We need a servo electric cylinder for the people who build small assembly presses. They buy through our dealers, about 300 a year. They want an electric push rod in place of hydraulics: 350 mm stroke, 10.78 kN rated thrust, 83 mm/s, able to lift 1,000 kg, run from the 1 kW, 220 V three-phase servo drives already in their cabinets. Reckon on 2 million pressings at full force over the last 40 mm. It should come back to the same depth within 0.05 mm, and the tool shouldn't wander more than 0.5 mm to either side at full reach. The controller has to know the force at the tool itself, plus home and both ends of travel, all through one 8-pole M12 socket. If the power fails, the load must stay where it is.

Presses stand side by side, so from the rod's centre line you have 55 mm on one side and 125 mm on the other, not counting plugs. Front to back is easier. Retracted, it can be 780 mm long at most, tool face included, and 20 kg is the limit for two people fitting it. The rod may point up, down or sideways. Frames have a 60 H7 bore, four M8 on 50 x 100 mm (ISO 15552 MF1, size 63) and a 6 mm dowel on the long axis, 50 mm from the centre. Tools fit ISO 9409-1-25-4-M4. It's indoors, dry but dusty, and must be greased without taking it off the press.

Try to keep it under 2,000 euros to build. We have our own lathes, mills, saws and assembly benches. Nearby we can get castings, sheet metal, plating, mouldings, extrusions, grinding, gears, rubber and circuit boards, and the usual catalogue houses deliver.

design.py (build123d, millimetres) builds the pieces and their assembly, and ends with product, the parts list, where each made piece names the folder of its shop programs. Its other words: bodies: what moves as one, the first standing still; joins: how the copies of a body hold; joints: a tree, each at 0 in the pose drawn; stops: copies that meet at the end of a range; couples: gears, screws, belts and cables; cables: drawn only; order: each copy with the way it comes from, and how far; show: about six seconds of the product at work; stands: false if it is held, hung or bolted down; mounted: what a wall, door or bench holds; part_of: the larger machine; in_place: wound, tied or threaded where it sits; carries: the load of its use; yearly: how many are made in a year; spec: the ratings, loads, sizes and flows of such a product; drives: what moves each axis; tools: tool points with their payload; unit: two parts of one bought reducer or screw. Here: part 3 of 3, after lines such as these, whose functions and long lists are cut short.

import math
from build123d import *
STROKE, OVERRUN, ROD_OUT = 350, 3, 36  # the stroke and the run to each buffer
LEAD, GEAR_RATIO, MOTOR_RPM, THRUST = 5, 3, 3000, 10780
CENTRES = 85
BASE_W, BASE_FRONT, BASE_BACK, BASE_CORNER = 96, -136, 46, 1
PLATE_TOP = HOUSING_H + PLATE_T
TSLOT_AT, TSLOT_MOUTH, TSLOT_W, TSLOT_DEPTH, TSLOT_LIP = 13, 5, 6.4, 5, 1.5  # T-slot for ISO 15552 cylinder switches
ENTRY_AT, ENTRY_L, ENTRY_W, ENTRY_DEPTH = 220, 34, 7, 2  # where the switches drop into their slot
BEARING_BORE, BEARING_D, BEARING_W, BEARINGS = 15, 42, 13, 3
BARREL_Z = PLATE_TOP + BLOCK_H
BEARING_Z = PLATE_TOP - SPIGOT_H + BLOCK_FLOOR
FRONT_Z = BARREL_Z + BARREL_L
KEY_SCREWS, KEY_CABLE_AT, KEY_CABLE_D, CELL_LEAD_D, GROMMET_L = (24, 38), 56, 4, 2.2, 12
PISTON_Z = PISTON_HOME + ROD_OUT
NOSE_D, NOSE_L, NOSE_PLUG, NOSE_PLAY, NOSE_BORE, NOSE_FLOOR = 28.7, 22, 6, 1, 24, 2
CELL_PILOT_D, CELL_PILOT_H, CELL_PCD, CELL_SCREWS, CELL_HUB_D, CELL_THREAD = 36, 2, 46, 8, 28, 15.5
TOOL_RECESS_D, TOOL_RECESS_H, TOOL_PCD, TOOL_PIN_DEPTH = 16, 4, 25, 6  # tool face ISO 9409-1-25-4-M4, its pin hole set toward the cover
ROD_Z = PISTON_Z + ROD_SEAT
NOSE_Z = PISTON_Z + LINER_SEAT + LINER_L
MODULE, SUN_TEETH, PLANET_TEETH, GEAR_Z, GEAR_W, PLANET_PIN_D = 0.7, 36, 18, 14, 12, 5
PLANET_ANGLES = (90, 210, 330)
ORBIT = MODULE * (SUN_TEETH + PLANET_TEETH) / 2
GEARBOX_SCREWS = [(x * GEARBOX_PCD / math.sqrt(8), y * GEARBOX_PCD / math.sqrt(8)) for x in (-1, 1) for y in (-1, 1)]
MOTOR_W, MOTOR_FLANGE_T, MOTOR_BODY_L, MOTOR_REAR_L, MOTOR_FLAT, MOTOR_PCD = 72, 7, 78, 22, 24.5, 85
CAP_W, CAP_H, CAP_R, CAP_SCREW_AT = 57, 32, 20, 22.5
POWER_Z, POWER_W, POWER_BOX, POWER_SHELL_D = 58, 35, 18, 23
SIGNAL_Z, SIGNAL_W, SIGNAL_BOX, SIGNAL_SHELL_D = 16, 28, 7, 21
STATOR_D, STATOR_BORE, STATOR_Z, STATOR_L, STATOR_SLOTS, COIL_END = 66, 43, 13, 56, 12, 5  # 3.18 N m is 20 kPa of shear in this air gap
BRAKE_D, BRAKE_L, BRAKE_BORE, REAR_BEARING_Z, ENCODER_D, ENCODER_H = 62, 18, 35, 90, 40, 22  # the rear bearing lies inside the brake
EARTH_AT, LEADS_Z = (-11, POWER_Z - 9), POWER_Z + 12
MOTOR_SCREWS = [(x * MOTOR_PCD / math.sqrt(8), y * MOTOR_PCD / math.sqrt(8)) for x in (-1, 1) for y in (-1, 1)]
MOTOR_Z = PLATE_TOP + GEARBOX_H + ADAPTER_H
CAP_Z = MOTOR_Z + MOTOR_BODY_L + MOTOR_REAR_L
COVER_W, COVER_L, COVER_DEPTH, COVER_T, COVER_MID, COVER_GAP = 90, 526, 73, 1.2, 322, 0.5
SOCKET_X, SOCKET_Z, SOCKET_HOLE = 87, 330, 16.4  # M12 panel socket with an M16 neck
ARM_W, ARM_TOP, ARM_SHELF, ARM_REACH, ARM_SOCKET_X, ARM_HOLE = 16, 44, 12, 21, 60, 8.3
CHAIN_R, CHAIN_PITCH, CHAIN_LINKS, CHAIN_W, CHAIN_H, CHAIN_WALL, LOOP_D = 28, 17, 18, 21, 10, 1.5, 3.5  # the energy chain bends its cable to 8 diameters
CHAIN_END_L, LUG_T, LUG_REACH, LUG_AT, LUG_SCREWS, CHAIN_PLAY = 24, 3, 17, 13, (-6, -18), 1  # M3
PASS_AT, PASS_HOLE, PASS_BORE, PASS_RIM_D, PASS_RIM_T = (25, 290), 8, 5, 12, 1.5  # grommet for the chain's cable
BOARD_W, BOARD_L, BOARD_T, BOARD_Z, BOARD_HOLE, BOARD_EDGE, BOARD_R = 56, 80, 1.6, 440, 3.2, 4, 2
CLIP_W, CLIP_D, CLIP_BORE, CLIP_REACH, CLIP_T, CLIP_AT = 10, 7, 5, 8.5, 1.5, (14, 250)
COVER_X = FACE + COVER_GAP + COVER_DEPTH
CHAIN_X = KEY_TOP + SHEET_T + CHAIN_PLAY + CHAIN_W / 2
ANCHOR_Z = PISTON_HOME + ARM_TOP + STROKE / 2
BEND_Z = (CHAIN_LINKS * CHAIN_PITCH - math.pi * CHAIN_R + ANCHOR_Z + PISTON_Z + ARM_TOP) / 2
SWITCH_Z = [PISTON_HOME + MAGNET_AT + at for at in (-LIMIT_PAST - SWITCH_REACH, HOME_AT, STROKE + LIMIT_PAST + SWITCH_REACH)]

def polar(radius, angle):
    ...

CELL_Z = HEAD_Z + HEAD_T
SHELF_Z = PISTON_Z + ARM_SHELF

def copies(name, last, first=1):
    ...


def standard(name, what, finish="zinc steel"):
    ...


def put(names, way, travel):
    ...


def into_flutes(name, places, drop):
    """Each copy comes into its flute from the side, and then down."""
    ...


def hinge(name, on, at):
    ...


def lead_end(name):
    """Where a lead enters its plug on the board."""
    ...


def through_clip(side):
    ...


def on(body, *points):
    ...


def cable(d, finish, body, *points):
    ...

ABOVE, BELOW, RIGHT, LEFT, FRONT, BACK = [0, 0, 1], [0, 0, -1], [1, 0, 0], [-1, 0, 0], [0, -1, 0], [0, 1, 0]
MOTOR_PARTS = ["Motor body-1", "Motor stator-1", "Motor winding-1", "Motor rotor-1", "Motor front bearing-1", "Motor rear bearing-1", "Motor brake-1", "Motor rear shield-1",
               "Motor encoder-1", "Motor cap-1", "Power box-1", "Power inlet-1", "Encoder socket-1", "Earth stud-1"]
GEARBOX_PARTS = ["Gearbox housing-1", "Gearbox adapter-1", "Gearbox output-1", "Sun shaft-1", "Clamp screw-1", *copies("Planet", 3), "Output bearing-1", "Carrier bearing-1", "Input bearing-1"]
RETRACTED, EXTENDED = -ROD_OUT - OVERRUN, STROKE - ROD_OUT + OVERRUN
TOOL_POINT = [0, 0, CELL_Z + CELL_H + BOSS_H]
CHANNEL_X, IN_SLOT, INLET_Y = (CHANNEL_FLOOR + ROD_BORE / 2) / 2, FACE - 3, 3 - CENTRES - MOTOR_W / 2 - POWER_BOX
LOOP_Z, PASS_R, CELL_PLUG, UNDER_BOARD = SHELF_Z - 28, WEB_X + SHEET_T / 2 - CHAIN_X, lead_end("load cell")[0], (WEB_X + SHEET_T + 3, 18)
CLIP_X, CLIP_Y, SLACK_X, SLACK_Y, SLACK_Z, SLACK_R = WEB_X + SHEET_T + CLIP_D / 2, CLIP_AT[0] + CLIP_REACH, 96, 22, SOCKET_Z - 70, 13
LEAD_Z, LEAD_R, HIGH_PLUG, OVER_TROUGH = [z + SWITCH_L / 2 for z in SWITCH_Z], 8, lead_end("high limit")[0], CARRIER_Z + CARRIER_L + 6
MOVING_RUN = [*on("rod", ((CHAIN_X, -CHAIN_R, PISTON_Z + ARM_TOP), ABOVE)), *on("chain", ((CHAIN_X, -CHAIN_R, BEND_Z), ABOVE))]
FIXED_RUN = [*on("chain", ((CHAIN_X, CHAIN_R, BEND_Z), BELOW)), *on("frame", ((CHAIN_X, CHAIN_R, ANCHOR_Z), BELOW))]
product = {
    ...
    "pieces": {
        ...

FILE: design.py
        **standard("Housing screw", "ISO4762 M4x40"),
        **standard("Plate screw", "ISO4762 M6x20"),
        **standard("Barrel screw", "ISO4762 M8x45"),
        **standard("Front screw", "ISO4762 M8x25", "blackened steel"),
        **standard("Retainer screw", "ISO4762 M4x12"),
        **standard("Nut screw", "ISO4762 M6x20"),
        **standard("Key screw", "ISO4762 M4x30"),
        **standard("Cell screw", "ISO4762 M4x20"),
        **standard("Pulley screw", "ISO4762 M5x12"),
        **standard("Gearbox screw", "ISO4762 M5x20"),
        **standard("Motor screw", "ISO4762 M5x16"),
        **standard("Rail screw", "ISO4762 M3x8"),
        **standard("Carrier screw", "ISO7380 M3x10"),
        **standard("Clip screw", "ISO7380 M3x6"),
        **standard("Chain screw", "ISO7380 M3x6"),
        **standard("Cover screw", "ISO7380 M3x6"),
        **standard("Board screw", "ISO7380 M3x6"),
        **standard("Clamp plug", "ISO4026 M8x8"),
        **standard("Switch screw", "ISO4026 M3x5"),
        **standard("Jack screw", "ISO4017 M5x20"),
        **standard("Jack nut", "ISO4035 M5"),
        **standard("Motor washer", "ISO7089 M5"),
        **standard("Dowel", "ISO2338 4x10", "steel"),
        **standard("Tip clip", "DIN6799 8", "blackened steel"),
        **standard("Standoff", "STANDOFF M3x10"),
        **standard("Magnet", "MAGNET 6x3", "nickel"),
    },
    "bodies": {
        "frame": [],
        "rod": ["Ball nut-1", "Nut nipple-1", "Piston-1", *copies("Nut screw", 6), *copies("Wear band", 2), "Magnet-1", "Guide key-1", "Lead grommet-1", "Cable arm-1", *copies("Key screw", 2), "Arm socket-1",
                "Arm socket nut-1", "Loop plug-1", "Rod liner-1", "Liner nose-1", "Rod-1", "Head flange-1", "Load cell-1", "Rod plug-1", *copies("Cell screw", CELL_SCREWS), "Tool boss-1",
                "Boss screw-1", "Chain end-2", *copies("Chain screw", 4, 3)],
        "chain": ["Chain bend-1"],
        "screw": ["Ball screw-1", *copies("Bearing inner ring", BEARINGS), "Bearing spacer-1", "Lock nut-1", "Tip bush-1", "Tip clip-1", "Screw pulley-1", "Screw key-1", "End washer-1", "Pulley screw-1"],
        "output": ["Gearbox output-1", "Drive pulley-1", "Output key-1", "End washer-2", "Pulley screw-2"],
        "rotor": ["Motor rotor-1", "Sun shaft-1", "Clamp screw-1"],
        **{f"planet {k}": [f"Planet-{k}"] for k in (1, 2, 3)},
    },
    # The rod's two threads are tightened to 60 N m between hook spanners, the pulleys' screws to 6 N m; the rod's threads and the screws on rod and pulleys are set with medium threadlocker
    "joins": [
        ["Rod bush-1", "Front plate-1", "press"], ["Wiper-1", "Front plate-1", "press"], ["Lead grommet-1", "Guide key-1", "press"], ["Loop grommet-1", "Board carrier-1", "press"],
        ["Rear buffer-1", "Bearing retainer-1", "glue"], ["Front buffer-1", "Front plate-1", "glue"], ["Magnet-1", "Piston-1", "glue"],
        ["Rod liner-1", "Piston-1", "glue"], ["Liner nose-1", "Rod liner-1", "glue"],
        # The dowels are m6 in H7, a driven fit, and trapped between blind holes
        *[[dowel, seat, "press"] for dowel, seat in zip(copies("Dowel", 7), 2 * ["Mounting plate-1"] + 3 * ["Bearing block-1"] + 2 * ["Front plate-1"])],
        ["Sun shaft-1", "Motor rotor-1", "clamp"],
        # The standoffs clinch themselves into the sheet
        *[[standoff, "Board carrier-1", "press"] for standoff in copies("Standoff", 4)],
        *[[header, "Junction board-1", "solder"] for header in (*copies("Switch header", 3), "Cell header-1", "Signal header-1")],
        # The plugs hold by their contacts and a friction rib, and pull out by hand
        *[[plug, plug.replace("plug", "header"), "press"] for plug in (*copies("Switch plug", 3), "Cell plug-1", "Signal plug-1")],
    ],
    "joints": [
        {"name": "stroke", "type": "slide", "on": "frame", "moves": "rod", "at": [0, 0, FRONT_Z], "axis": [0, 0, 1], "range": [RETRACTED, EXTENDED]},
        {"name": "chain", "type": "slide", "on": "frame", "moves": "chain", "at": [CHAIN_X, 0, BEND_Z], "axis": [0, 0, 1], "range": [RETRACTED / 2, EXTENDED / 2]},
        hinge("screw", "frame", (0, 0, BEARING_Z + BEARING_W)),
        hinge("output", "frame", (0, -CENTRES, PLATE_TOP)),
        hinge("rotor", "frame", (0, -CENTRES, MOTOR_Z)),
        *[hinge(f"planet {k}", "output", (polar(ORBIT, a)[0], polar(ORBIT, a)[1] - CENTRES, PLATE_TOP + GEAR_Z + GEAR_W / 2)) for k, a in enumerate(PLANET_ANGLES, 1)],
    ],
    "stops": [
        {"joint": "stroke", "at": RETRACTED, "between": ["Ball nut-1", "Rear buffer-1"]},
        {"joint": "stroke", "at": EXTENDED, "between": ["Piston-1", "Front buffer-1"]},
    ],
    "couples": [
        {"follows": "screw", "drive": "stroke", "ratio": -360 / LEAD, "between": ["Ball screw-1", "Ball nut-1"], "unit": True},
        {"follows": "chain", "drive": "stroke", "ratio": 0.5, "cable": True},
        {"follows": "output", "drive": "screw", "between": ["Drive pulley-1", "Screw pulley-1"], "belt": "Belt-1"},
        {"follows": "rotor", "drive": "output", "ratio": GEAR_RATIO, "between": ["Sun shaft-1", "Gearbox output-1"], "unit": True},
        *[{"follows": f"planet {k}", "drive": "rotor", "ratio": (1 / GEAR_RATIO - 1) * SUN_TEETH / PLANET_TEETH, "between": [f"Planet-{k}", "Sun shaft-1"], "unit": True} for k in (1, 2, 3)],
    ],
    "drives": [{"joint": "stroke", "by": ["Motor stator-1", "Motor rotor-1"], "rated": THRUST, "peak": 1.5 * THRUST, "speed": MOTOR_RPM // GEAR_RATIO * LEAD // 60, "brake": True}],
    # Bolted to the press frame by its front plate; set down on its belt housing it tips at about 9 degrees
    "stands": False,
    "mounted": ["Front plate-1"],
    "part_of": "servo press",
    "tools": [{"on": "Tool boss-1", "at": TOOL_POINT, "payload_kg": 1000}],
    "carries": [{"on": ["Tool boss-1"], "newtons": THRUST}],
    # Supply, all from the servo drive's cabinet:
    #   220 V three-phase, 6 A (9 A at the peak), fused in the cabinet: power inlet, phase leads, winding; the earth pin is wired to a stud in the motor's body
    #   24 V 0.5 A from the drive's brake output: power inlet, brake lead, brake
    #   5 V 0.2 A and serial data: encoder socket, encoder lead, encoder
    #   24 V 0.1 A: signal socket, signal lead, junction board with its 200 mA fuse, and from there each switch by its own lead
    #   10 V 29 mA from the board's regulator: cable in the energy chain, arm socket, lead inside the rod, rod plug, load cell
    #   The board returns three switch signals, and 1 V + 0.4 V/kN for force; its lamps serve to set the switches, with the cover off
    #   The cabinet's stop button cuts both torque-off channels and the brake's 24 V
    "cables": [
        cable(3.5, "red plastic", "frame", ((0, INLET_Y, MOTOR_Z + POWER_Z + 6), BACK), ((0, 2.5 - CENTRES - STATOR_D / 2, MOTOR_Z + LEADS_Z + 1), BACK)),  # phases
        cable(1.6, "white plastic", "frame", ((4, INLET_Y, MOTOR_Z + POWER_Z + 6), BACK), ((4, -CENTRES - MOTOR_W / 2, MOTOR_Z + LEADS_Z), [0, 1, 1]),
              ((4, -CENTRES - BRAKE_D / 2, MOTOR_Z + MOTOR_BODY_L + 1), ABOVE)),  # brake
        cable(2, "green and yellow plastic", "frame", ((-6, INLET_Y, MOTOR_Z + POWER_Z - 6), BACK), ((EARTH_AT[0], INLET_Y + 12, MOTOR_Z + EARTH_AT[1]), BACK)),  # earth
        cable(3, "grey plastic", "frame", ((0, 3 - CENTRES - CAP_W / 2 - SIGNAL_BOX, CAP_Z + SIGNAL_Z), BACK), ((0, -CENTRES - ENCODER_D / 2, CAP_Z + SIGNAL_Z), BACK)),  # encoder
        # The load cell's lead: a spare turn in the nose, down the liner's channel, and out through the guide key
        cable(CELL_LEAD_D, "grey plastic", "rod",
              ((0, 0, CELL_Z - 24), BELOW), ((0, 0, NOSE_Z + NOSE_L + 2), BELOW), ((0, LEAD_R, NOSE_Z + 15), LEFT), ((-LEAD_R, 0, NOSE_Z + 13), FRONT), ((0, -LEAD_R / 2, NOSE_Z + 12), [2, 1, 0]),
              ((CHANNEL_X, 0, NOSE_Z + 1), BELOW), ((CHANNEL_X, 0, ROD_Z + 1), BELOW), ((CHANNEL_X + 7, 0, PISTON_Z + KEY_CABLE_AT), RIGHT), ((ARM_SOCKET_X - LEAD_R, 0, PISTON_Z + KEY_CABLE_AT), RIGHT),
              ((ARM_SOCKET_X, 0, PISTON_Z + KEY_CABLE_AT - LEAD_R), BELOW), ((ARM_SOCKET_X, 0, SHELF_Z + 9), BELOW)),
        *[{"d": CHAIN_H, "finish": "black plastic", "through": run} for run in (MOVING_RUN, FIXED_RUN)],
        # The cable in the chain is clamped in both end brackets, so that it flexes only between them
        {"d": LOOP_D, "finish": "black rubber", "through": [
            *on("rod", ((ARM_SOCKET_X, 0, LOOP_Z), BELOW), ((CHAIN_X, -CHAIN_R / 2, LOOP_Z - CHAIN_R / 2), FRONT), ((CHAIN_X, -CHAIN_R, LOOP_Z), ABOVE)),
            *MOVING_RUN, *on("chain", ((CHAIN_X, 0, BEND_Z + CHAIN_R), BACK)), *FIXED_RUN,
            *on("frame", ((CHAIN_X, CHAIN_R, ANCHOR_Z - CHAIN_END_L), BELOW), ((CHAIN_X, PASS_AT[0], PASS_AT[1] + PASS_R), BELOW), ((CHAIN_X + PASS_R, *PASS_AT), RIGHT),
                ((CHAIN_X + 2 * PASS_R, PASS_AT[0], PASS_AT[1] + PASS_R), ABOVE), ((*UNDER_BOARD, BOARD_Z - BOARD_L), ABOVE), ((*UNDER_BOARD, CELL_PLUG[2] + 4), ABOVE),
                (((UNDER_BOARD[0] + CELL_PLUG[0]) / 2, (UNDER_BOARD[1] + CELL_PLUG[1]) / 2, CELL_PLUG[2] + 15), [CELL_PLUG[0] - UNDER_BOARD[0], CELL_PLUG[1] - UNDER_BOARD[1], 0]),
                ((*CELL_PLUG[:2], CELL_PLUG[2] + 4), BELOW), (CELL_PLUG, BELOW))]},
        # The switches' leads pass round the ends of the trough, out of the way of arm and chain
        *[cable(2.4, "black rubber", "frame", ((IN_SLOT, TSLOT_AT, z), ABOVE), ((IN_SLOT + LEAD_R, TSLOT_AT, z + LEAD_R), RIGHT), ((CLIP_X - LEAD_R, CLIP_Y - 3, z + LEAD_R), RIGHT),
                ((CLIP_X, CLIP_Y + side * CLIP_BORE / 4, z + 2 * LEAD_R), ABOVE), *through_clip(side), lead_end(name)) for name, z, side in (("low limit", LEAD_Z[0], 1), ("home", LEAD_Z[1], -1))],
        cable(2.4, "black rubber", "frame", ((IN_SLOT, TSLOT_AT, LEAD_Z[2]), ABOVE), ((IN_SLOT, TSLOT_AT, OVER_TROUGH - LEAD_R), ABOVE), ((IN_SLOT + LEAD_R, TSLOT_AT, OVER_TROUGH), RIGHT),
              ((HIGH_PLUG[0] - LEAD_R, TSLOT_AT, OVER_TROUGH), RIGHT), ((HIGH_PLUG[0], TSLOT_AT, OVER_TROUGH - LEAD_R), BELOW), lead_end("high limit")),
        # The signal lead has a bight, so that the cover can be laid aside before it is unplugged
        cable(4, "grey plastic", "frame", ((SOCKET_X, COVER_W / 2 - 9, SOCKET_Z), FRONT), ((SLACK_X, SLACK_Y, SOCKET_Z - SLACK_R - 5), BELOW), ((SLACK_X, SLACK_Y, SLACK_Z), BELOW),
              ((SLACK_X, SLACK_Y - SLACK_R, SLACK_Z - SLACK_R), FRONT), ((SLACK_X, SLACK_Y - 2 * SLACK_R, SLACK_Z), ABOVE), lead_end("socket")),
    ],
    "order": [
        {"put": ["Bearing block-1"]},
        put("Dowel-3", BELOW, 10), put(copies("Dowel", 5, 4), ABOVE, 10),
        *[put([f"Bearing inner ring-{k + 1}", f"Bearing outer ring-{k + 1}"], ABOVE, 50 - k * BEARING_W) for k in range(BEARINGS)],
        # The spacer is wider than the buffer's bore, and goes in first; the retainer centres it for the screw's journal
        put("Bearing retainer-1", ABOVE, 15), put(copies("Retainer screw", 6), ABOVE, 20), put("Bearing spacer-1", ABOVE, 15), put("Rear buffer-1", ABOVE, 10),
        {"group": "spindle", "steps": [
            {"put": ["Ball screw-1", "Ball nut-1"]},
            put("Nut nipple-1", BACK, 10), put("Piston-1", ABOVE, 420), put(copies("Nut screw", 6), BELOW, 30), put("Magnet-1", RIGHT, 15),
            {"put": copies("Wear band", 2), "in_place": "wound"},
            put("Tip bush-1", ABOVE, 25), put("Tip clip-1", LEFT, 20),
            put("Rod liner-1", ABOVE, 360), put("Liner nose-1", ABOVE, 10), put("Rod-1", ABOVE, 470)]},
        put("@spindle", ABOVE, 100), put("Lock nut-1", BELOW, 45),
        put("Barrel-1", ABOVE, 620), put(copies("Barrel screw", 4), BELOW, 60), put("Port plug-1", BACK, 10),
        {"group": "front", "steps": [
            {"put": ["Front plate-1"]},
            put("Rod bush-1", BELOW, 45), put("Wiper-1", ABOVE, 12), put("Front buffer-1", BELOW, 10), put(copies("Dowel", 7, 6), BELOW, 10), put("Grease nipple-1", BACK, 10)]},
        put("@front", ABOVE, 150), put(copies("Front screw", 4), ABOVE, 40),
        put(copies("Cover rail", 2), RIGHT, 30), put(copies("Rail screw", 4), RIGHT, 15),
        # Only now is the lead pushed down its channel from the rod's open end and drawn out through the key's slot; it is changed the same way
        put("Rod plug-1", ABOVE, 30),
        put("Guide key-1", RIGHT, 25), put("Lead grommet-1", RIGHT, 15), put("Cable arm-1", RIGHT, 10), put(copies("Key screw", 2), RIGHT, 35),
        put("Arm socket-1", BELOW, 12), put("Arm socket nut-1", ABOVE, 10),
        # The head flange passes over the plug, which is then drawn up to meet the load cell
        put("Head flange-1", ABOVE, 45), put("Load cell-1", ABOVE, 35), put(copies("Cell screw", CELL_SCREWS), ABOVE, 30), put("Tool boss-1", ABOVE, 10), put("Boss screw-1", ABOVE, 30),
        put("Mounting plate-1", BELOW, 45), put(copies("Plate screw", 4), BELOW, 30), put(copies("Dowel", 2), BELOW, 10),
        {"group": "jack", "steps": [{"put": ["Jack screw-1"]}, put("Jack nut-1", BACK, 15)]},
        put("@jack", FRONT, 12),
        {"group": "gearbox", "steps": [{"put": GEARBOX_PARTS}, put("Output key-1", RIGHT, 10)]},
        put("@gearbox", ABOVE, 45),
        *into_flutes("Gearbox screw", GEARBOX_SCREWS, 21), put(copies("Gearbox nut", 4), BELOW, 10),
        put("Screw key-1", RIGHT, 10), put("Screw pulley-1", BELOW, 35),
        {"group": "drive pulley", "steps": [{"put": ["Drive pulley-1"]}, {"put": ["Belt-1"], "in_place": "wound"}]},
        put("@drive pulley", BELOW, 40), put(copies("End washer", 2), BELOW, 12), put(copies("Pulley screw", 2), BELOW, 25),

        # The jack screw tensions the belt to 250 N a span and is locked, then the gearbox's screws are tightened; later on a short key reaches them in their flutes
        put("Belt housing-1", BELOW, 45), put(copies("Housing screw", 6), BELOW, 50),
        put(MOTOR_PARTS, ABOVE, 40), *into_flutes("Motor washer", MOTOR_SCREWS, 2), *into_flutes("Motor screw", MOTOR_SCREWS, 17), put("Clamp plug-1", FRONT, 12),
        *[{"put": [switch], "path": [[0, 0, BARREL_Z + ENTRY_AT - z], [10, 0, 0]]} for switch, z in zip(copies("Magnetic switch", 3), SWITCH_Z)],
        put(copies("Switch screw", 3), RIGHT, 10),
        {"group": "board", "steps": [{"put": ["Junction board-1"]}, put([*copies("Switch header", 3), "Cell header-1", "Signal header-1"], RIGHT, 10)]},
        {"group": "carrier", "steps": [
            {"put": ["Board carrier-1"]},
            put(copies("Standoff", 4), LEFT, 15), put("Loop grommet-1", RIGHT, 6), put("@board", RIGHT, 15), put(copies("Board screw", 4), RIGHT, 12),
            put([*copies("Chain end", 2), "Chain bend-1"], BELOW, 190), put(copies("Chain screw", 2), LEFT, 40)]},
        put("@carrier", RIGHT, 40), put(copies("Carrier screw", 4), RIGHT, 45), put(copies("Chain screw", 4, 3), RIGHT, 15), put("Lead clip-1", RIGHT, 10), put("Clip screw-1", RIGHT, 15),
        put([*copies("Switch plug", 2), "Signal plug-1"], BELOW, 10), put(["Switch plug-3", "Cell plug-1"], ABOVE, 10), put("Loop plug-1", BELOW, 10),
        {"group": "cover", "steps": [{"put": ["Side cover-1"]}, put("Signal socket-1", BACK, 15), put("Signal socket nut-1", FRONT, 12)]},
        put("@cover", RIGHT, 80), put(copies("Cover screw", 4), FRONT, 12), put(copies("Cover screw", 8, 5), BACK, 12),
    ],
    "show": [
        {"move": {"stroke": 270}, "seconds": 3.7},
        {"move": {"stroke": STROKE - ROD_OUT}, "seconds": 1.2},
        {"move": {"stroke": 0}, "seconds": 3.8},
    ],
    "spec": {
        "size": [COVER_X + BASE_W / 2, None, TOOL_POINT[2]],
        "grams": 16000,
        "mates": [["Tool boss-1", f"PCD {TOOL_PCD}"]],
        "volts": 220,
        "watts": 1000,
        "work": [{"drive": "stroke", "by": "motor", "out": "stroke", "travel": STROKE, "newtons": 10000, "rated": THRUST}],
        "loads": [{"on": "Tool boss-1", "newtons": THRUST, "way": BELOW, "at": TOOL_POINT}],
    },
}
